Hand-over after visiting the buyer of a hardware-shop chain. Electricians carry five or six tools for small wiring jobs and want one pair of multi-function wire stripper pliers. Volume is 100,000 a year. Factory cost must stay under €4.

**Jobs**
- Strip solid conductors of 0.8, 1.0, 1.3, 1.6, 2.0 and 2.6 mm. Shut, each opening may not be smaller than the conductor, nor more than 0.2 mm larger.
- Cut cable up to 6 mm thick, laid in from the side.
- In a hard cut, the stripping and cutting edges may part by 0.1 mm at most, or strands fold between them.
- Shorten class 4.8 coarse-thread screws M3, M3.5, M4, M4.5 and M5, leaving a thread that a nut starts on.
- Turn M5 and M6 nuts (8 and 10 mm across flats).
- Crimp terminals for 0.5 to 6 mm² wire.
- Part flat twin cable, open sheath, twist bare ends together, and grip wire at the tip.

**Handling**
- It opens itself when the hand relaxes. Fully open, it measures no more than 120 mm across the grips where the hand bears. Closing it empty takes 10 N at most.
- It stays shut in a pocket. A 100 N pull on the shut handles may break nothing.
- A hard squeeze is 400 N. No station may stay bent after it.
- Cable is pushed or tugged through with up to 100 N.
- Shut, it is at most 255 mm long and 70 mm wide. It weighs 250 g at most.
- Damp sites and sweaty hands must not rust it. It is for dead circuits only, so it needs no voltage rating.

**The maker** presses and grinds steel hand tools. Its grinders do flats, rounds and plain edges, but no fine profiles. It has no fitters to set the play of a joint by feel.

## Design

## What 400 N has to do

A grip inside the 255 mm limit puts the middle of the hand about 120 mm behind the pivot, so a hard squeeze gives 400 × 0.12 = 48 N·m.

The M5 screw is the hardest job. Its stress area is 14.2 mm², and class 4.8 steel shears at about 0.6 × 420 = 252 MPa, so it needs 3,580 N. On the jaw, 30 mm from the pivot, that would take 895 N at the hand. The screw shears therefore go round the pivot.

## How far from the pivot, and how far open

A screw is cut when its two holes have passed each other. With 5.0 mm in one plate and 5.3 mm in the other, the stroke must be 5.15 mm.

| Opening | Least hole radius | Hand force for M5 | Verdict |
|---|---|---|---|
| 20° | 14.8 mm | 442 N | too hard to squeeze |
| 26° | 11.45 mm | 343 N at 11.5 mm | chosen |
| 35° | 8.6 mm | 257 N | 123 mm across the grips; holes run under the pivot washer |

At 26° the stroke is 2 × 11.5 × sin 13° = 5.17 mm. The grips measure 2 × (26.5 cos 13° + 120 sin 13°) = 106 mm across.

## Two crossed plates

| Layout | Result |
|---|---|
| Forged halves | dies, flash trimming and a milled joint work against €4 |
| Flat 3 mm plates | cutting edges pass well, but the nose tips lie side by side and can't grip |
| Joggled 4 mm plates | steel rises from about 163 to 217 g; the tool passes 250 g |
| Joggled 3 mm plates | chosen |

Each half is about 3,500 mm² in area: 2 × 3,500 × 3 × 0.00775 = 163 g. Joggles of 1.4 mm bring nose, crimper and handles into one plane, while the edges between still pass like scissors.

A hard squeeze puts 650 N on the nose tip. With jaws 8.2 mm deep from notch root to back, that would give about 600 MPa at the 1.0 mm notch, and its root more than doubles that, to about yield: an estimated limit of 300 N at the hand. The jaws are therefore at least a quarter deeper at the three smallest notches, 10.5 mm at this one. So is the upper jaw at the other three, where the sheath bevel thins it. This makes the nose bulkier.

The steel is stainless 420, hardened to about 52 HRC. Plated carbon steel would lose its plating wherever an edge is ground, and rust there.

## Notches that a plain grinder can sharpen

Fine profiles can't be ground, so the six stripping notches are broached while the steel is soft. Each is a straight groove leaning 35°, and its end at the joint face is the cutting edge. Flat grinding of that face after hardening sharpens all six. Taking off 0.1 mm moves a notch by 0.07 mm, which the broach allows for. A shut pair is 0.1 mm larger than its conductor.

The shut position sets these holes, so the stop matters. If the nose closed first, a squeeze would bow the jaws. The halves instead meet on the last crimper tooth, about 65 mm behind the pivot, with the nose teeth 0.06 mm apart.

The cutter has two hollow edges of 10 mm radius. Their front lips, 25 mm from the pivot, stand 7.1 mm apart when open.

## A joint that nobody adjusts

A plain riveted pivot would get its play from each hammer blow. I use a shouldered bolt. Its 7.96 mm journal carries the front half, and the nut clamps the rear half against the shoulder. The journal is 3.17 mm long: 2.9 of plate, 0.25 of disc spring and 0.02 of play. The disc spring presses the edges together with about 23 N.

A hard cut may flatten that spring. With 0.04 mm of play the edges would then part by 0.04 × (17 + 55.5) / 17 = 0.17 mm at the smallest notch. So the bolts are sorted by gauge, and each tool gets one that leaves 0.02 mm at most over its measured plate and disc spring. This adds cost.

The worst pivot load is about 48,000 / 11.5 + 400 = 4,570 N. On the 5.98 mm neck that is 163 MPa in shear; bending and the nut's preload come on top and are still to be calculated.

## Opening, stopping and staying shut

A spring between the handles would sit among the crimper and the cable windows. A torsion spring goes round the pivot nut instead, and the nut's flange covers it. With 1.8 mm wire, 3.5 coils and 14.6 mm mean diameter, its rate is 206,000 × 1.8⁴ / (64 × 14.6 × 3.5) = 661 N·mm per radian, or 11.5 per degree. About 47 effective degrees shut give 540 N·mm; 21 open give 240. Friction and the upper half's weight take an estimated 140.

The screw holes must line up without looking, so opening needs a hard stop. A 4 mm roller in the front half runs in a blind groove of the rear half.

A thumb latch on the rear half blocks a step on the front half. A 100 N pull at the grips, with the spring's 540 N·mm, puts 12,540 / 16.3 = 770 N on it. Two disc springs under its rivet's head give it drag.

## The remaining stations

- Both spanner notches, 8.1 and 10.1 mm wide, lie in one plate, so their width doesn't depend on the squeeze.
- The crimper has three nests, 44, 52 and 60 mm from the pivot. The largest gets 400 × 120 / 60 = 800 N.
- One 12 mm window holds a fixed splitter blade. The other has a cross web, whose four openings twist wire ends.
- A hollow bevel on the upper jaw's back opens sheath.

## Pieces and processes

| Piece | Material | Process and what it asks |
|---|---|---|
| Two halves | stainless 420 | blank, joggle, pierce, drill, tap (front half only), mill the slots, broach, harden, grind, passivate; one thickness, threads cut soft |
| Pivot bolt | 23MnB4 | cold head, roll thread, harden, grind, nickel, sort by journal length; no undercuts in the headed blank |
| Pivot nut | C10C | cold head with socket, drill, tap, nickel |
| Opening spring | spring steel | coil, blacken; wound tighter in use |
| Latch | sintered stainless | press, sinter, tumble; ribs along the pressing direction |
| Latch rivet | C10C | cold head, nickel, set in place; stays soft |
| Splitter blade | stainless 420 | blank, harden the middle, grind, blacken, stake |
| Two grip cores | PP | mould onto the tang, through its three holes |
| Two grip pads | TPE | mould over the core |

Bought: the thrust disc spring, two latch disc springs and a DIN 5402 4 × 4 roller.

## Order of assembly

1. Mould cores, then pads, onto both halves.
2. Rivet the latch and its disc springs to the rear half.
3. Stake the blade into the front half; stick the roller in with grease.
4. Measure the front half's plate and the thrust washer. Lay the front half on the rear half; add the washer and the bolt that the gauge calls for.
5. Hook in the spring from behind, start the nut, and tighten to 8 N·m on thread locker while a serrated nest holds the bolt's rim. Oil the joint.

## Check against the brief

| Target | Verdict |
|---|---|
| Stripping openings 0 to 0.2 mm over | 0.1 mm as drawn; a squeeze adds an estimated 0.01 mm per 100 N. Not shown with tolerances: those of broach, grinding and shut stop, and 0.04 mm of bore play, must be added up |
| 6 mm cable from the side | size met: 7.1 mm fully open; nothing over about 8.5 mm goes in, even threaded; cutting force to be tested |
| Edges part 0.1 mm at most | not shown; the pivot's play alone gives, if a cut flattens the disc spring, 0.02 × (17 + 55.5) / 17 = 0.085 mm at the smallest notch, 0.09 at the edges' front end and 0.05 at the cutter's front lips. That leaves 0.01 mm at the front end for the plates' own bending; what this adds is to be worked out, then tested |
| Screws M3 to M5 | 343 N at the class's least strength, 420 MPa, without friction. 400 N reaches 490 MPa, so stronger screws aren't shown: take their greatest strength and the pivot's friction, and lengthen the grips if need be. M5 has only 0.02 mm of stroke to spare, so its full cut is to be tested, as is thread quality |
| Nuts | met: 0.1 mm clearance |
| Crimping | to be tested; there is no ratchet, so the user judges the squeeze |
| Splitting, sheath, twisting, gripping | to be tested; the last millimetre at each end of the splitter's edge is soft |
| Opens itself | met at nominal sizes, 240 N·mm against 140; missed with every tolerance against it: an estimated 22°, with the cutter's lips 5.4 mm apart, and the hand draws it to the stop. The spring needs more wind, for which the 10 N limit leaves room |
| 120 mm across open grips | met: 106 mm |
| Closes with 10 N | met by calculation: (540 + 140) / 120 = 5.7 N |
| Stays shut in a pocket | to be tested; latch drag is tried on every tool after riveting |
| 100 N pull breaks nothing | met by calculation: 178 MPa of bending and 61 of shear in the rivet's tail, 207 combined, where soft C10C breaks above 300; so hard a pull may slip the latch open |
| 400 N at any station | not shown; at the nose tip the deeper jaws raise the stripping notches' limit to an estimated 300 × 1.25² = 469 N, still to be proved by a 400 N squeeze at the tip. Before that, calculate the lower jaw between the 10 mm spanner notch and the cutter, which bears more moment; other stations to be tested |
| 100 N on cable | met by calculation with the cable central: about 150 MPa under the blade's ears, 300 if one took it all, against about 345 at yield for soft 420; less under the staked heads; off centre to be tested |
| 255 mm long, 70 mm wide | met: 229.8 and about 60 mm |
| 250 g | met by calculation: about 222 g |
| Rust | stainless halves, latch and blade, nickel on bolt, nut and rivet; the springs and the roller are plain steel and rely on oil and grease, which sweat washes off. This stays open until they change to stainless; to be tested |
| €4 | not costed, so quotes at 100,000 a year are needed before release; served by strip steel, headed parts and a joint without fitting; sorting the bolts adds cost |
| No setting by feel | met at the pivot: the shoulder fixes the play, and a gauge picks the bolt |

The guard is solid PP, about 6 mm thick over the tang, and may sink a little in moulding.

design.py (build123d, millimetres) builds the pieces and their assembly, and ends with product, the parts list, where each made piece names the folder of its shop programs. Its other words: bodies: what moves as one, the first standing still; joins: how the copies of a body hold; joints: a tree, each at 0 in the pose drawn; after: joints that move first; holds_by: the pair that keeps a setting, or hand, or load; flexible: thin and springy; stops: copies that meet at the end of a range; springs: their two ends; order: each copy with the way it comes from, and how far; show: about six seconds of the product at work; stands: false if it is held, hung or bolted down; set: formed after fitting; in_place: wound, tied or threaded where it sits; yearly: how many are made in a year; spec: the ratings, loads, sizes and flows of such a product.

FILE: design.py
"""Multi-function wire stripper, 230 mm. Origin: the pivot, on the bench; the nose points to -x."""
from functools import cache
from math import acos, cos, degrees, hypot, pi, radians, sin, tan

from build123d import *


# Both halves are drawn shut and alike: joint face down, jaw on -y, handle on +y.
STRIP = 3.0
GRIND = 0.1  # taken off the joint face
PLATE = STRIP - GRIND
TIP = -75
JOGGLES, JOGGLE_LENGTH = (-62.2, 31), 3.2  # they bring nose, crimper and tang into the middle plane
GROUND = (-59.5, 29.3)  # ends of the ground joint face
ARM_EDGE, BOSS_R, CORNER_R = 23, 17, 0.6
TOOTH_X, TOOTH_PITCH, TOOTH_DEPTH, TOOTH_LAND, TEETH = -74, 1.1, 0.55, 0.4, 9
SHUT_Y, NOSE_GAP = 2.4, 0.03  # shutting ends on the crimper's last tooth, so a squeeze doesn't bow the jaws; the nose stays just apart
OVAL_X, OVAL = -61.3, (3.4, 1.0)
LAP = 0.2  # each stripping edge passes the centre line by this
BEVEL, EDGE_BEVEL = 52, 60  # to the plate: of the cutter and the sheath blade, and of the stripping edge
WIRES = {0.8: -55.5, 1.0: -52.4, 1.3: -48.5, 1.6: -43.9, 2.0: -39, 2.6: -33}  # conductor: x
WIRE_PLAY, NOTCH_LEAN, NOTCH_FLARE, FLANK = 0.1, 35, 35, 1.2  # a shut notch is the conductor's size and this play
CUTTER_AT, CUTTER_R, CUTTER_ARC = (-19.2, 10.3), 10, (225, 335)  # the rear half has the same edge
SHEATH_AT, SHEATH_R, SHEATH_ARC = (-33.5, -83), 68, (69.5, 100)
SPANNERS, SPANNER_PLAY = {10: (-25.7, -17.3), 8: (-11.2, -19)}, 0.1  # ISO 691 openings for ISO 4032 nuts M6 and M5
SCREWS = {5: 0.8, 4.5: 0.75, 4: 0.7, 3.5: 0.6, 3: 0.5}  # ISO 261 coarse threads: pitch
SHEAR_R, SHEAR_FIRST, SHEAR_STEP = 11.5, 79, -51.5
SHEAR_PLAY = 0.3  # plain holes of the rear half
WINDOW_AT, WINDOW_D, WEB, WEB_ROUND = (42.5, 12.8), 12, 1.6, 0.5
MOUTH = [(49.6, 32), (49.6, 20.5), (69.4, 4)]  # front faces of a grip
TANG_END, TANG_SCATTER = 151.5, 0.05  # the grip's mould takes a tang that is trimmed this much over size
MOULD_X, TEETH_ROOM = JOGGLES[1] + JOGGLE_LENGTH, 1  # that mould begins behind the joggle and clears the crimper's teeth
CRIMPER_END = 66.4  # alike on both halves, so that the mould shuts off on either
TANG_HOLES, TANG_HOLE_D = [(x, 16.4) for x in (98, 113, 128)], 5  # the grip is moulded through them

# Outlines: x, y, corner radius
EDGE = [(-59.3, LAP, 0), (-30.7, LAP, 0), (-28, 2.1, 0), (-22, 2.1, 0)]
BACK = [(-9.6, 6.2, 0), (-6.8, 15.4, 12), (3, 19.7, 20), (20, 22.4, 80), (31, ARM_EDGE, 60)]
TANG = [(49, ARM_EDGE, 0), (TANG_END, 22.5, 1.5), (TANG_END, 10.5, 10), (67, 9.7, 3), (CRIMPER_END, 6.5, 0)]
THROAT = [(33.3, 0.9, 0.6), (32.4, 3.2, 1), (29, 3.2, 0.8), (28.3, 0.9, 1), (10, 0.9, 0)]
NOSE = [(-64, -8, 60), (TIP, -2.9, 0.8), (TIP, -NOSE_GAP, 0.2), (OVAL_X, -NOSE_GAP, 0)]
PUNCHES = [(CRIMPER_END, SHUT_Y, 0.4), (62.3, SHUT_Y, 1.2), (61.9, -2.1, 0.3), (58.8, -2.1, 0.3), (58.4, 2.9, 2), (54.1, 2.9, 2),
           (53.4, -1.8, 0.3), (50.4, -1.8, 0.3), (50, 3.4, 2.2), (45.3, 3.4, 2.2), (44.9, -1.4, 0.3), (42.8, -1.4, 0.3),
           (42.3, 3.6, 3.5), (35.9, 3.7, 0.8), (35.4, 0.9, 0.5)]
NESTS = [(CRIMPER_END, -SHUT_Y, 0.7), (63.2, -SHUT_Y, 1.1), (62.7, 3.8, 0.8), (58.6, 3.8, 1.2), (58, -2.3, 1.6), (54.6, -2.3, 1.6),
         (53.8, 3.2, 0.8), (50.1, 3.2, 1), (49.6, -2.8, 1.6), (46, -2.8, 1.6), (45.3, 2.2, 0.6), (42.4, 2.2, 0.8),
         (41.9, -3, 3), (36.8, -3.1, 0.5), (36.6, 0.9, 0.6)]
STEP = [(9.1, -13, 0), (8.1, -21, 2.5)]  # the latch bears on this face
HEEL = [*STEP, (1.5, -23.9, 12), (-5.4, -22.3, 8), (-8, -18.8, 0), (-14, -19.8, 0), (-22, -19.6, 0), (-29, -18.1, 0),
        (-35.5, -18.1, 4), (-47, -12.5, 24)]
LUG = [(16, -3, 0), (22, -8, 4), (19, -15, 10), (11, -20.4, 6), (1, -17.6, 3)]  # it holds the stop groove
HORN = [*LUG, (-2.2, -19.8, 2), (-10, -18.6, 0), (-42, -16, 0), (-47, -12.6, 20)]

# Pivot: the nut clamps the rear half against the bolt's shoulder, on which the front half turns
BORE, BORE_PLAY, END_PLAY = 8, 0.04, 0.02  # end play at its most: bolts are sorted to the measured plate and washer
THREAD_D, PITCH, SHANK_L = 6, 1, 8.3  # ISO 261 M6, below the shoulder
NECK_L, NECK_PLAY, RUN_OUT_D = 2, 0.02, 5.35  # the neck fits the rear half's bore; the thread begins a pitch below it
HEAD_D, HEAD_RIM, HEAD_H, HEAD_CONE_D, HEAD_TOP_D = 14.2, 1.5, 3, 13, 10.7
KNURLS, KNURL_DEPTH = 44, 0.4
WASHER_BORE, WASHER_D, WASHER_T = 8.2, 15.8, 0.25  # a bearing disc spring, 0.55 high when free: it presses the edges together
SHOULDER = PLATE + WASHER_T + END_PLAY
NUT_D, NUT_H, FLANGE_D, FLANGE_T = 12.2, 9.7, 16.5, 1.2  # the nut is the spring's arbor and cover
SOCKET_AF, SOCKET_DEPTH, RECESS_D, RECESS_DEPTH = 8, 4.2, 6.2, 0.5  # for an ISO 2936 key, and over the thread's end

# Opening spring, round the nut: one end hooks into the rear half, the other reaches through it into the front half
WIRE_D, COIL_R, COIL_PITCH, COIL_START, COIL_ANGLE, LEG, HOOK_R = 1.8, 7.3, 1.85, -18, 1260, 4.4, 2.2
SPRING_WIND, SPRING_FLOAT = 55, 0.1  # degrees from free to latched; room over the coil
HOOK_IN, HOOK_HOLE_D, BLIND_DEPTH = 2, 1.9, 2.2
SLOT_W, HOOK_SLOT = 2.5, (143, 177)  # the slot's ends in degrees, as seen from the front

# Opening stop: a roller in a blind hole of the front half runs in a groove of the rear half
ROLLER_D, ROLLER_L, ROLLER_PLAY, STOP_R, STOP_ANGLE = 4, 4, 0.1, 18, 38  # DIN 5402 roller
GROOVE_W, GROOVE_DEPTH, GROOVE_SPARE = 4.3, 1.9, 1.5  # spare: degrees beyond shut

# Latch, about its rivet
LATCH_AT, LATCH_T = (22.1, -17.1), 2.9  # it lies flat on the rear half
LATCH = [(-13, 1.7, 0.3), (-5.6, 2.1, 6), (-1.4, 7.3, 2.5), (4.4, 7.1, 3.6), (5.3, -1, 20), (4.8, -5.8, 2), (-6.4, -4.9, 1),
         (-6.3, -9.3, 0.6), (-10, -10.7, 7), (-13.8, -9.6, 0.6), (-13.6, -3.5, 0)]
RIB_AT, RIB_R, RIB_ARC, RIBS, RIB_D = (-10.2, -2.3), 8.1, (253, 35), 4, 1
RIVET_HEAD_D, RIVET_HEAD_H, RIVET_ROUND = 7.4, 2.4, 2.1
RIVET_D, TAIL_D, RIVET_PLAY, SET_D, SET_H = 5, 4, 0.1, 6, 1.2
PEG_R, PEG_ANGLE, PEG_D, PEG_H = 5.1, 63, 2.1, 1.5  # under the lobe; its slot ends the swing short of the heel's path
DISC_BORE, DISC_D, DISC_T, DISC_H = 5.1, 7.4, 0.25, 0.33  # two disc springs under the rivet's head, each 0.45 high when free
RIVET_SHOULDER = LATCH_T + 2 * DISC_H

# Splitter blade: its ears lie on the front half and take the cable's push; two soft tails, staked behind, take its pull
BLADE_L, BLADE_T, BLADE_BEVEL, EAR_SPAN, EAR_H = 13.6, 0.6, 15, 14.8, 0.8
BLADE_PLAY = 0.1  # in its slots, until the staking swells it
BLADE_TAIL_W, STAKE_D, STAKE_H = 1, 1.6, 0.4  # a tail, and the head that it is upset to

# Grip sections: inner x, y, outer x, y, half thickness
CREASE = (87, 6, 64, 26.6, 6.3)
COLLAR = [(63, 5, 37, 30, 7.7), (68, 5.4, 43.5, 29.9, 7.7), (72.5, 5.9, 49, 29.7, 7.6), (77, 6, 54, 29.4, 7.4),
          (81, 6, 58, 28.8, 7), (84, 6, 61, 27.8, 6.7), CREASE]
SHAFT = [CREASE, (94, 6, 76, 26.5, 6.3), (102, 6, 89, 26.5, 6.3), (111, 6.1, 103, 26.5, 6.3), (120, 6.2, 116, 26.5, 6.3),
         (128, 6.3, 127, 26.6, 6.3), (135, 6.4, 135, 26.9, 6.3), (140.5, 6.6, 140.5, 27.8, 6.3), (145, 7.4, 145, 28.1, 6.1),
         (148.5, 9.2, 148.5, 28.3, 5.6)]
BUTT = [(151, 11.8, 151, 27.6, 4.9), (152.9, 14.8, 152.9, 26.3, 3.9), (154.1, 17.4, 154.1, 24.7, 2.7), (154.8, 19.6, 154.8, 23, 1.3)]
FULLNESS, DRAFT, MOUTH_ROUND = 2.8, 2, 2
PINS, PIN_D = [(105.5, 15.5), (135.5, 19)], 3  # holes of the pins that steady the tang in the mould; they key the pad
PAD_T = 1.7
PAD = [(63, 28.5), (69.5, 25.7), (74.5, 21.6), (80, 15.7), (85, 13.1), (92, 12.5), (107, 12.4), (122, 12.6), (130, 13.6),
       (136, 16.6), (141, 21), (143.4, 25), (143.4, 30)]
SPINE_Y, FLUTE_R = 16.3, 1.6
# Flute in the pad: x, angle round the grip's spine, depth
FLUTE = [(72, 2, 0.35), (74, 21, 0.35), (77.5, 40, 0.45), (81.5, 65, 0.6), (86, 85, 0.7), (92, 92, 0.7), (99, 92, 0.7), (107, 92, 0.7),
         (115, 92, 0.7), (122, 91, 0.7), (128, 83, 0.7), (133.5, 60, 0.7), (137, 36, 0.6), (138.3, 16, 0.5), (138.6, 2, 0.5)]
TREAD_AT, TREAD_PITCH, TREADS, TREAD, TREAD_ANGLE, TREAD_DEPTH = (81, 25.8), 7.2, 8, (5, 0.9), -40, 0.5
BAR_AT, BAR = (106.3, 20.8), (26, 4)

# Motion
LATCH_PLAY = 0.7  # degrees that the latched tool stands open
OPENING, LATCH_SWING = 26, 38
HEIGHT = PLATE + NUT_H  # of the joint face above the bench

ON_TOP, BELOW = (Align.CENTER, Align.CENTER, Align.MIN), (Align.CENTER, Align.CENTER, Align.MAX)


def outline(corners):
    with BuildSketch(mode=Mode.PRIVATE) as sketch:
        with BuildLine():
            FilletPolyline([c[:2] for c in corners], radius=[c[2] for c in corners], close=True)
        make_face()
    return sketch.sketch


def shear_holes(rear):
    """Thread and place of each screw shear. The rear half lies turned over, and its holes line up when the tool is open."""
    angles = [SHEAR_FIRST + k * SHEAR_STEP for k in range(len(SCREWS))]
    return {d: polar(SHEAR_R, -(a + OPENING) if rear else a) for d, a in zip(SCREWS, angles)}


def polar(radius, angle):
    return Vector(radius, 0).rotate(Axis.Z, angle)


def rear_slots():
    """Centre, radius, ends in degrees, width and depth, as seen from the front. The roller and the latch's peg stop at the ends."""
    short = lambda width, pin, radius: degrees((width - pin) / 2 / radius)
    roller, peg, through = short(GROOVE_W, ROLLER_D, STOP_R), short(SLOT_W, PEG_D, PEG_R), STRIP + 0.3
    return {"stop groove": ((0, 0), STOP_R, (STOP_ANGLE - GROOVE_SPARE, STOP_ANGLE + OPENING - roller), GROOVE_W, GROOVE_DEPTH),
            "spring slot": ((0, 0), hypot(COIL_R, HOOK_R), HOOK_SLOT, SLOT_W, through),
            "latch slot": (LATCH_AT, PEG_R, (PEG_ANGLE + peg, PEG_ANGLE + LATCH_SWING - peg), SLOT_W, through)}


def hook_holes():
    """Where the spring's ends lie in the rear half and in the front half."""
    rear, front = (spring_path() @ end for end in (0, 1))
    return Vector(rear.X, -rear.Y), Vector(front.X, front.Y).rotate(Axis.Z, -LATCH_PLAY)


def joggled_strip(width=70):
    rise = STRIP / 2 - GRIND
    radius = (JOGGLE_LENGTH**2 + rise**2) / (4 * rise)
    angle = degrees(acos(1 - rise / (2 * radius)))
    with BuildPart(mode=Mode.PRIVATE) as strip:
        with BuildSketch(Plane.XZ):
            with BuildLine():
                end = Vector(TIP - 10, 0)
                for x, turn in zip(JOGGLES, (angle, -angle)):
                    flat = Line(end, (x - JOGGLE_LENGTH / 2, end.Y))
                    bend = JernArc(flat @ 1, flat % 1, radius, turn)
                    end = JernArc(bend @ 1, bend % 1, radius, -turn) @ 1
                Line(end, (TANG_END + 10, 0))
            trace(line_width=STRIP)
        extrude(amount=width / 2, both=True)
    return strip.part


def half_outline(crimper, jaw_back):
    with BuildSketch(mode=Mode.PRIVATE) as sketch:
        add(outline([*EDGE, *BACK, *TANG, *crimper, *THROAT, *jaw_back, *NOSE]))
        with BuildSketch():
            Circle(BOSS_R)
            split(bisect_by=Plane.YZ)
        fillet(sketch.vertices().sort_by_distance((BOSS_R, 0))[0], CORNER_R)
        with Locations(TANG_HOLES):
            Circle(TANG_HOLE_D / 2, mode=Mode.SUBTRACT)
        with Locations(CUTTER_AT):
            Circle(CUTTER_R, mode=Mode.SUBTRACT)
        with Locations((OVAL_X, 0)):
            Ellipse(*OVAL, mode=Mode.SUBTRACT)
        with Locations([(TOOTH_X + k * TOOTH_PITCH, 0) for k in range(TEETH)]):
            Polygon((0, -TOOTH_DEPTH), (TOOTH_PITCH - TOOTH_LAND, TOOTH_DEPTH), (TOOTH_LAND - TOOTH_PITCH, TOOTH_DEPTH),
                    align=None, mode=Mode.SUBTRACT)
    return sketch.sketch


def front_outline():
    with BuildSketch(mode=Mode.PRIVATE) as sketch:
        add(half_outline(PUNCHES, HEEL))
        for size, (x, y) in SPANNERS.items():
            with Locations((x, y), (x, y - size / 2)):
                RegularPolygon((size + SPANNER_PLAY) / 2, 6, major_radius=False, rotation=30, mode=Mode.SUBTRACT)
            fillet([v for v in sketch.vertices() if v.Y < -10 and abs(v.X - x) < size / 2 + SPANNER_PLAY], CORNER_R)
    return sketch.sketch


def rear_outline():
    with BuildSketch(mode=Mode.PRIVATE) as sketch:
        add(half_outline(NESTS, HORN))
        fillet(sketch.vertices().sort_by_distance(LUG[0][:2])[0], 3 * CORNER_R)
        with Locations(SHEATH_AT):
            Circle(SHEATH_R, mode=Mode.SUBTRACT)
    return sketch.sketch


def winding_window():
    with BuildSketch(mode=Mode.PRIVATE) as sketch:
        with Locations(WINDOW_AT):
            Circle(WINDOW_D / 2)
            Rectangle(WINDOW_D, WEB, mode=Mode.SUBTRACT)
            Rectangle(WEB, WINDOW_D, mode=Mode.SUBTRACT)
        fillet(sketch.vertices(), WEB_ROUND)
    return sketch.sketch


def hollow_bevel(centre, radius, arc, edge_z, back_z):
    """What the wheel takes off along a hollow edge."""
    with BuildPart(mode=Mode.PRIVATE) as cut:
        with BuildSketch(Plane.XZ.rotated((0, 0, arc[0]))):
            Polygon((radius - 1, edge_z), (radius, edge_z), (radius + PLATE / tan(radians(BEVEL)), back_z), (radius - 1, back_z),
                    align=None)
        revolve(revolution_arc=arc[1] - arc[0])
    return Pos(*centre) * cut.part


def notch(wire):
    """A stripping notch where it meets the joint face: half a circle, and flanks that lead the wire in."""
    r = (wire + WIRE_PLAY) / 2
    mouth = r + FLANK * tan(radians(NOTCH_FLARE))
    with BuildSketch(mode=Mode.PRIVATE) as sketch:
        with BuildLine():
            ThreePointArc((-r, 0), (0, -r), (r, 0))
            Polyline((r, 0), (mouth, FLANK), (-mouth, FLANK), (-r, 0))
        make_face()
    return sketch.sketch


def half(blank):
    """What both halves share: joggles, ground face, bevels and the slanted grooves that end in the stripping notches."""
    with BuildPart(mode=Mode.PRIVATE) as part:
        extrude(blank, amount=2 * STRIP, both=True)
        add(joggled_strip(), mode=Mode.INTERSECT)
        with Locations((sum(GROUND) / 2, 0, 0)):
            Box(GROUND[1] - GROUND[0], 60, 1, align=BELOW, mode=Mode.SUBTRACT)
        for z in (0, PLATE):
            with BuildSketch(Plane.XY.offset(z)):
                run = z / tan(radians(EDGE_BEVEL))
                Polygon(*[c[:2] for c in EDGE[1:]], (EDGE[-1][0], 6), (EDGE[0][0] + run, 6), (EDGE[0][0] + run, LAP), align=None)
                offset(amount=run, kind=Kind.INTERSECTION)
        loft(ruled=True, mode=Mode.SUBTRACT)
        add(hollow_bevel(CUTTER_AT, CUTTER_R, CUTTER_ARC, 0, PLATE), mode=Mode.SUBTRACT)
        with BuildSketch():
            for wire, x in WIRES.items():
                with Locations((x, 0)):
                    add(notch(wire))
        extrude(amount=2 * STRIP, dir=Vector(0, 0, 1).rotate(Axis.X, NOTCH_LEAN), both=True, mode=Mode.SUBTRACT)
    return part.part


def make_front_half():
    with BuildPart() as part:
        add(half(front_outline()))
        with BuildSketch():
            Circle(BORE / 2)
            for thread, at in shear_holes(rear=False).items():
                with Locations(at):
                    Circle(thread / 2)
            with Locations(WINDOW_AT):
                Circle(WINDOW_D / 2)
                Rectangle(BLADE_L + BLADE_PLAY, BLADE_T + BLADE_PLAY)
        extrude(amount=STRIP, both=True, mode=Mode.SUBTRACT)
        for d, at in ((HOOK_HOLE_D, hook_holes()[1]), (ROLLER_D + ROLLER_PLAY, polar(STOP_R, STOP_ANGLE))):
            with Locations(at):
                Hole(d / 2, BLIND_DEPTH)
    return part.part


def make_rear_half():
    with BuildPart() as part:
        add(half(rear_outline()))
        add(hollow_bevel(SHEATH_AT, SHEATH_R, SHEATH_ARC, PLATE, 0), mode=Mode.SUBTRACT)
        with BuildSketch():
            Circle(THREAD_D / 2)
            for thread, at in shear_holes(rear=True).items():
                with Locations(at):
                    Circle((thread + SHEAR_PLAY) / 2)
            with Locations((LATCH_AT[0], -LATCH_AT[1])):
                Circle((TAIL_D + RIVET_PLAY) / 2)
            add(winding_window())
        extrude(amount=STRIP, both=True, mode=Mode.SUBTRACT)
        for centre, radius, (start, end), width, depth in rear_slots().values():
            with BuildSketch(Plane.XY.rotated((180, 0, 0))):
                with BuildLine(mode=Mode.PRIVATE):
                    arc = CenterArc(centre, radius, start, end - start)
                SlotArc(arc, width)
            extrude(amount=depth, both=True, mode=Mode.SUBTRACT)
        with Locations(hook_holes()[0] + (0, 0, PLATE)):
            Hole(HOOK_HOLE_D / 2, BLIND_DEPTH)
    return part.part


def make_pivot_bolt():
    knurl = [polar(HEAD_D / 2 - KNURL_DEPTH * (k % 2), 180 * k / KNURLS) for k in range(2 * KNURLS)]
    with BuildPart() as part:
        with BuildSketch():
            Polygon(*knurl, align=None)
        extrude(amount=HEAD_RIM)
        with Locations((0, 0, HEAD_RIM)):
            Cone(HEAD_CONE_D / 2, HEAD_TOP_D / 2, HEAD_H - HEAD_RIM, align=ON_TOP)
        for d, length in ((BORE - BORE_PLAY, 0), (THREAD_D - NECK_PLAY, NECK_L), (RUN_OUT_D, SHANK_L)):
            Cylinder(d / 2, SHOULDER + length, align=BELOW)
        with Locations((0, 0, -SHOULDER - SHANK_L)):
            Cylinder(THREAD_D / 2, SHANK_L - NECK_L - PITCH, align=ON_TOP)
        chamfer(part.edges().sort_by(Axis.Z)[0], 0.5)
    return part.part


def disc_spring(bore, outside, thickness, height):
    """At its working height, standing on its outer edge."""
    with BuildPart() as part:
        with BuildSketch(Plane.XZ):
            Polygon((outside / 2, 0), (outside / 2, thickness), (bore / 2, height), (bore / 2, height - thickness), align=None)
        revolve()
    return part.part


def make_thrust_washer():
    return disc_spring(WASHER_BORE, WASHER_D, WASHER_T, WASHER_T + END_PLAY)


def make_latch_washer():
    return disc_spring(DISC_BORE, DISC_D, DISC_T, DISC_H)


def make_pivot_nut():
    with BuildPart() as part:
        Cylinder(NUT_D / 2, NUT_H, align=ON_TOP)
        with Locations((0, 0, NUT_H)):
            Cylinder(FLANGE_D / 2, FLANGE_T, align=BELOW)
        chamfer(part.edges().sort_by(Axis.Z)[-1], FLANGE_T / 2)
        with BuildSketch(Plane.XY.offset(NUT_H)):
            RegularPolygon(SOCKET_AF / 2, 6, major_radius=False)
        extrude(amount=-SOCKET_DEPTH, mode=Mode.SUBTRACT)
        Hole(THREAD_D / 2)
        Cylinder(RECESS_D / 2, RECESS_DEPTH, align=ON_TOP, mode=Mode.SUBTRACT)
    return part.part

def make_stop_roller():
    with BuildPart() as part:
        Cylinder(ROLLER_D / 2, ROLLER_L, align=BELOW)
        fillet(part.edges().filter_by(GeomType.CIRCLE), 0.3)
    return part.part

def spring_path():
    """From the hook in the rear half, round the left-handed coil, to the hook in the front half."""
    height, up = COIL_PITCH * COIL_ANGLE / 360, Vector(0, 0, 1)
    low = -PLATE - SPRING_FLOAT - WIRE_D / 2 - height
    coil = Rot(0, 0, COIL_START) * Edge.make_helix(COIL_PITCH, height, COIL_R, (0, 0, low), lefthand=True)

    def hook(start, way, tip):
        end = start + (way + up) * HOOK_R
        return [Edge.make_tangent_arc(start, way, end), Edge.make_line(end, (end.X, end.Y, tip))]

    back, on = polar(1, COIL_START + 90), polar(1, COIL_START - COIL_ANGLE - 90)
    rear = [Edge.make_line(coil @ 0, coil @ 0 + back * LEG), *hook(coil @ 0 + back * LEG, back, HOOK_IN - PLATE)]
    return Wire([*(edge.reversed() for edge in rear[::-1]), coil, *hook(coil @ 1, on, HOOK_IN)])


def make_opening_spring():
    path = spring_path()
    with BuildPart() as part:
        with BuildSketch(Plane(path @ 0, z_dir=path % 0)):
            Circle(WIRE_D / 2)
        sweep(path=path)
    return part.part


def make_latch():
    with BuildPart() as part:
        with BuildSketch():
            add(outline(LATCH))
            with Locations(RIB_AT), PolarLocations(RIB_R, RIBS, *RIB_ARC, endpoint=True):
                Circle(RIB_D / 2, mode=Mode.SUBTRACT)
            Circle((RIVET_D + RIVET_PLAY) / 2, mode=Mode.SUBTRACT)
        extrude(amount=LATCH_T)
        with Locations(polar(PEG_R, PEG_ANGLE)):
            Cylinder(PEG_D / 2, PEG_H, align=BELOW)
    return part.part


def make_latch_rivet(tail=0):
    """As set; with a tail of that length, as headed."""
    with BuildPart() as part:
        with Locations((0, 0, RIVET_SHOULDER)):
            Cylinder(RIVET_HEAD_D / 2, RIVET_HEAD_H, align=ON_TOP)
        fillet(part.edges().sort_by(Axis.Z)[-1], RIVET_ROUND)
        Cylinder(RIVET_D / 2, RIVET_SHOULDER, align=ON_TOP)
        Cylinder(TAIL_D / 2, tail or PLATE, align=BELOW)
        if not tail:
            with Locations((0, 0, -PLATE)):
                Cylinder(SET_D / 2, SET_H, align=BELOW)
            fillet(part.edges().sort_by(Axis.Z)[0], SET_H / 2)
    return part.part


def make_splitter_blade(tail=0):
    """Lying flat, with the edge on +y. As staked; with tails of that length, as blanked."""
    run = BLADE_T / 2 / tan(radians(BLADE_BEVEL))
    with BuildPart() as part:
        with BuildSketch():
            Rectangle(BLADE_L, STRIP)
            with Locations((0, (STRIP + EAR_H) / 2)):
                Rectangle(EAR_SPAN, EAR_H)
                Rectangle(WINDOW_D, EAR_H, mode=Mode.SUBTRACT)
        extrude(amount=BLADE_T / 2, both=True)
        with BuildSketch(Plane.YZ):
            Polygon((STRIP / 2, 0), (STRIP / 2, BLADE_T / 2), (STRIP / 2 - run, BLADE_T / 2), align=None)
            mirror(about=Plane.XZ)
        extrude(amount=WINDOW_D / 2, both=True, mode=Mode.SUBTRACT)
        with BuildSketch(Plane.XZ.offset(STRIP / 2)):
            with GridLocations(BLADE_L - BLADE_TAIL_W, 0, 2, 1):
                if tail:
                    Rectangle(BLADE_TAIL_W, BLADE_T)
                else:
                    Circle(STAKE_D / 2)
        extrude(amount=tail or STAKE_H)
        if not tail:
            fillet(part.edges().group_by(Axis.Y)[0], STAKE_H / 2)
    return part.part


def grip_loft(rows, inset=0.0):
    """The upper half of a grip through the sections, sunk by inset all round."""
    sections = []
    for x0, y0, x1, y1, high in rows:
        middle = Vector(x0 + x1, y0 + y1) / 2
        across = Vector(x1 - x0, y1 - y0) * (0.5 - inset / (y1 - y0))
        points = []
        for k in range(13):
            c, s = cos(pi * k / 12), sin(pi * k / 12) if k % 12 else 0
            reach = (abs(c)**FULLNESS + s**FULLNESS)**(-1 / FULLNESS)
            points.append(middle + across * c * reach * (1 - s * tan(radians(DRAFT))) + Vector(0, 0, (high - inset) * s * reach))
        crown = Edge.make_spline(points, parameters=list(range(13)))
        sections.append(Wire([crown, Edge.make_line(points[-1], points[0])]))
    return Solid.make_loft(sections)


def mouth_room():
    """All that lies in front of a grip's upper half."""
    (x0, y0), knee, (x1, y1) = MOUTH
    with BuildPart(mode=Mode.PRIVATE) as room:
        extrude(outline([(x0, y0, 0), (*knee, MOUTH_ROUND), (x1, y1, 0), (0, y1, 0), (0, y0, 0)]), amount=2 * HEIGHT,
                dir=Vector(0, 0, 1).rotate(Axis.Y, DRAFT), both=True)
    return room.part


@cache
def tang():
    """The room that either half takes behind its joggle, at its largest."""
    teeth = min(y for _, y, _ in PUNCHES + NESTS) - TEETH_ROOM
    with BuildPart(mode=Mode.PRIVATE) as part:
        with BuildSketch():
            add(outline([(MOULD_X, ARM_EDGE, 0), *TANG, (CRIMPER_END, teeth, TEETH_ROOM), (MOULD_X, teeth, 0)]))
            with Locations(TANG_HOLES):
                Circle(TANG_HOLE_D / 2, mode=Mode.SUBTRACT)
            offset(amount=TANG_SCATTER, kind=Kind.INTERSECTION)
        extrude(amount=STRIP / 2, both=True)
    return part.part


def flute(grip):
    """The round groove between the pad's border and its cushion."""
    centres = []
    for x, angle, depth in FLUTE:
        ray = Axis((x, SPINE_Y, 0), Vector(0, 1, 0).rotate(Axis.X, angle))
        point, normal = max(grip.find_intersection_points(ray), key=lambda hit: hit[0].Z)
        centres.append(point + normal * (FLUTE_R - depth))
    path = Edge.make_spline([centres[0] - Vector(0, 0, 2), *centres, centres[-1] - Vector(0, 0, 2)])
    places = [(path @ (k / 30), path % (k / 30)) for k in range(31)]
    outward = lambda at, way: Vector(0, at.Y - SPINE_Y, at.Z).project_to_plane(Plane((0, 0, 0), z_dir=way))
    return Solid.make_loft([Wire.make_circle(FLUTE_R, Plane(at, outward(at, way), way)) for at, way in places])


@cache
def grip_shapes():
    """Upper halves of the plain grip, of the pad's bed in it, and of the flute and treads in the pad."""
    with BuildPart(mode=Mode.PRIVATE) as grip:
        add(grip_loft(COLLAR))
        add(mouth_room(), mode=Mode.SUBTRACT)
        fillet([e for e in grip.edges(Select.NEW) if e.center().Z > 1 and e.geom_type != GeomType.LINE], MOUTH_ROUND)
        add(grip_loft(SHAFT + BUTT))
    with BuildPart(mode=Mode.PRIVATE) as bed:
        with BuildSketch():
            with BuildLine():
                Spline(PAD)
                Polyline(PAD[-1], (PAD[0][0], PAD[-1][1]), PAD[0])
            make_face()
            with Locations(BAR_AT):
                SlotOverall(*BAR, mode=Mode.SUBTRACT)
        extrude(amount=HEIGHT, both=True)
        add(grip_loft(SHAFT, PAD_T), mode=Mode.SUBTRACT)
        with Locations(PINS):
            Cylinder(PIN_D / 2, 2 * HEIGHT)
        add(tang(), mode=Mode.SUBTRACT)
    with BuildPart(mode=Mode.PRIVATE) as grooves:
        with BuildSketch():
            with Locations([(TREAD_AT[0] + k * TREAD_PITCH, TREAD_AT[1]) for k in range(TREADS)]):
                SlotOverall(*TREAD, rotation=TREAD_ANGLE)
        extrude(amount=HEIGHT, both=True)
        add(grip_loft(SHAFT, TREAD_DEPTH), mode=Mode.SUBTRACT)
    return grip.part, bed.part, [flute(grip.part), *grooves.solids()]


@cache
def make_grip_core():
    grip, bed, _ = grip_shapes()
    with BuildPart() as part:
        add(grip)
        add([bed, tang()], mode=Mode.SUBTRACT)
        mirror(about=Plane.XY)
    return part.part


@cache
def make_grip_pad():
    grip, bed, grooves = grip_shapes()
    with BuildPart() as part:
        add(grip)
        add(bed, mode=Mode.INTERSECT)
        add(grooves, mode=Mode.SUBTRACT)
        mirror(about=Plane.XY)
    return part.part


if __name__ == "__main__":
    pivot = Pos(0, 0, HEIGHT)
    front, rear, latch = pivot * Rot(0, 0, LATCH_PLAY), pivot * Rot(180, 0, 0), pivot * Pos(*LATCH_AT)
    assembly = Compound(children=[
        front * make_front_half(),  # Front half-1
        rear * make_rear_half(),  # Rear half-1
        pivot * Pos(0, 0, SHOULDER) * make_pivot_bolt(),  # Pivot bolt-1
        pivot * Pos(0, 0, PLATE) * make_thrust_washer(),  # Thrust washer-1
        rear * Pos(0, 0, PLATE) * make_pivot_nut(),  # Pivot nut-1
        pivot * make_opening_spring(),  # Opening spring-1
        front * Pos(polar(STOP_R, STOP_ANGLE)) * Pos(0, 0, BLIND_DEPTH) * make_stop_roller(),  # Stop roller-1
        latch * make_latch(),  # Latch-1
        *[latch * Pos(0, 0, LATCH_T + DISC_H) * Rot(turn, 0, 0) * make_latch_washer() for turn in (180, 0)],  # Latch washer
        latch * make_latch_rivet(),  # Latch rivet-1
        front * Pos(*WINDOW_AT) * Rot(90, 0, 0) * make_splitter_blade(),  # Splitter blade-1
        *[side * make_grip_core() for side in (front, rear)],  # Grip core
        *[side * make_grip_pad() for side in (front, rear)],  # Grip pad
    ])

HAND, PULL, HAND_X = 400, 100, 120  # newtons of a full squeeze and of a pull against the latch or the blade, and where the hand bears
UP, DOWN, BEHIND = [0, 0, 1], [0, 0, -1], [1, 0, 0]
leg_tips = [list(spring_path() @ end + Vector(0, 0, HEIGHT)) for end in (0, 1)]
product = {
    "name": "Multi-function wire stripper, 230 mm",
    "yearly": 100000,
    "stands": False,
    "pieces": {
        "Front half": {"folder": "front_half", "material": "stainless steel 420", "finish": "stainless steel"},
        "Rear half": {"folder": "rear_half", "material": "stainless steel 420", "finish": "stainless steel"},
        "Pivot bolt": {"folder": "pivot_bolt", "material": "bolt steel 23MnB4", "finish": "nickel"},
        "Thrust washer": {"bought": "ball-bearing disc spring 15.8 x 8.2 x 0.25, 0.55 high, 23 N", "material": "spring steel",
                          "finish": "bright steel", "flexible": True},
        "Pivot nut": {"folder": "pivot_nut", "material": "cold-heading steel C10C", "finish": "nickel"},
        "Opening spring": {"folder": "opening_spring", "material": "spring steel", "finish": "blackened steel"},
        "Stop roller": {"bought": "cylindrical roller DIN 5402 4 x 4", "material": "bearing steel 100Cr6", "finish": "bright steel"},
        "Latch washer": {"bought": "disc spring 7.4 x 5.1 x 0.25, 0.45 high, 70 N", "material": "spring steel",
                         "finish": "blackened steel"},
        "Latch": {"folder": "latch", "material": "sintered stainless steel", "finish": "stainless steel"},
        "Latch rivet": {"folder": "latch_rivet", "material": "cold-heading steel C10C", "finish": "nickel", "set": True},
        "Splitter blade": {"folder": "splitter_blade", "material": "stainless steel 420", "finish": "blackened steel", "set": True},
        "Grip core": {"folder": "grip_core", "material": "PP", "finish": "#f2bc0a plastic"},
        "Grip pad": {"folder": "grip_pad", "material": "TPE", "finish": "black rubber"},
    },
    "bodies": {
        "rear": ["Rear half-1", "Grip core-2", "Grip pad-2", "Pivot bolt-1", "Thrust washer-1", "Pivot nut-1", "Latch rivet-1",
                 "Latch washer-1", "Latch washer-2"],
        "front": ["Front half-1", "Splitter blade-1", "Stop roller-1", "Grip core-1", "Grip pad-1"],
        "latch": ["Latch-1"],
    },
    "joins": [
        ["Latch rivet-1", "Rear half-1", "stake"],
        ["Splitter blade-1", "Front half-1", "stake"],
        ["Grip core-1", "Front half-1", "overmould"],
        ["Grip core-2", "Rear half-1", "overmould"],
        ["Grip pad-1", "Grip core-1", "overmould"],
        ["Grip pad-2", "Grip core-2", "overmould"],
    ],
    "joints": [
        {"name": "latch", "type": "hinge", "on": "rear", "moves": "latch", "at": [*LATCH_AT, HEIGHT], "axis": UP,
         "range": [0, LATCH_SWING], "holds_by": ["Latch washer-1", "Latch-1"]},
        {"name": "open", "type": "hinge", "on": "rear", "moves": "front", "at": [0, 0, HEIGHT], "axis": UP,
         "range": [-LATCH_PLAY, OPENING - LATCH_PLAY], "after": {"latch": LATCH_SWING}},
    ],
    "stops": [
        {"joint": "open", "at": -LATCH_PLAY, "between": ["Front half-1", "Rear half-1"]},
        {"joint": "open", "at": OPENING - LATCH_PLAY, "between": ["Stop roller-1", "Rear half-1"]},
        {"joint": "latch", "at": 0, "between": ["Latch-1", "Front half-1"]},
        {"joint": "latch", "at": LATCH_SWING, "between": ["Latch-1", "Rear half-1"]},
    ],
    "springs": [{"copy": "Opening spring-1", "from": ["rear", leg_tips[0]], "to": ["front", leg_tips[1]]}],
    "order": [
        {"put": ["Rear half-1"]},
        {"put": ["Grip core-2"], "from": BEHIND, "travel": 110},  # each core is moulded onto its tang
        {"put": ["Grip pad-2"], "in_place": "moulded"},
        {"put": ["Latch-1"], "from": UP, "travel": 10},
        {"put": ["Latch washer-1"], "from": UP, "travel": 10},
        {"put": ["Latch washer-2"], "from": UP, "travel": 10},
        {"put": ["Latch rivet-1"], "from": UP, "travel": 15},
        {"group": "front half", "steps": [
            {"put": ["Front half-1"]},
            {"put": ["Grip core-1"], "from": BEHIND, "travel": 110},
            {"put": ["Grip pad-1"], "in_place": "moulded"},
            {"put": ["Splitter blade-1"], "from": UP, "travel": 10},  # its ears lie in a nest while the tails are staked
            {"put": ["Stop roller-1"], "from": DOWN, "travel": 10},  # it sticks in its hole with grease
        ]},
        {"put": ["@front half"], "from": UP, "travel": 25},
        {"put": ["Thrust washer-1"], "from": UP, "travel": 10},
        {"put": ["Pivot bolt-1"], "from": UP, "travel": 20},
        # The long hook goes in while the short one is drawn round to its hole
        {"put": ["Opening spring-1"], "from": DOWN, "travel": 15},
        {"put": ["Pivot nut-1"], "from": DOWN, "travel": 15},  # 8 N m, on thread locker; a serrated nest holds the bolt's rim
    ],
    "spec": {
        "size": [230, 60, None],
        "grams": 222,
        "mates": [["Front half-1", f"M{d}x{pitch}"] for d, pitch in SCREWS.items()],
        "loads": [{"on": "Grip pad-1", "newtons": HAND, "way": [0, -1, 0], "at": [HAND_X, 26.5, HEIGHT]},
                  {"on": "Grip core-1", "newtons": PULL, "way": [0, 1, 0], "at": [HAND_X, 7.7, HEIGHT]},
                  {"on": "Splitter blade-1", "newtons": PULL, "way": UP}],
    },
    "show": [
        {"move": {"latch": LATCH_SWING}, "seconds": 0.8},
        {"move": {"open": OPENING - LATCH_PLAY}, "seconds": 1},
        {"move": {"open": -LATCH_PLAY}, "seconds": 1.2},
        {"move": {"open": OPENING - LATCH_PLAY}, "seconds": 1},
        {"move": {"open": 0}, "seconds": 1.2},
        {"move": {"latch": 0}, "seconds": 0.8},
    ],
}
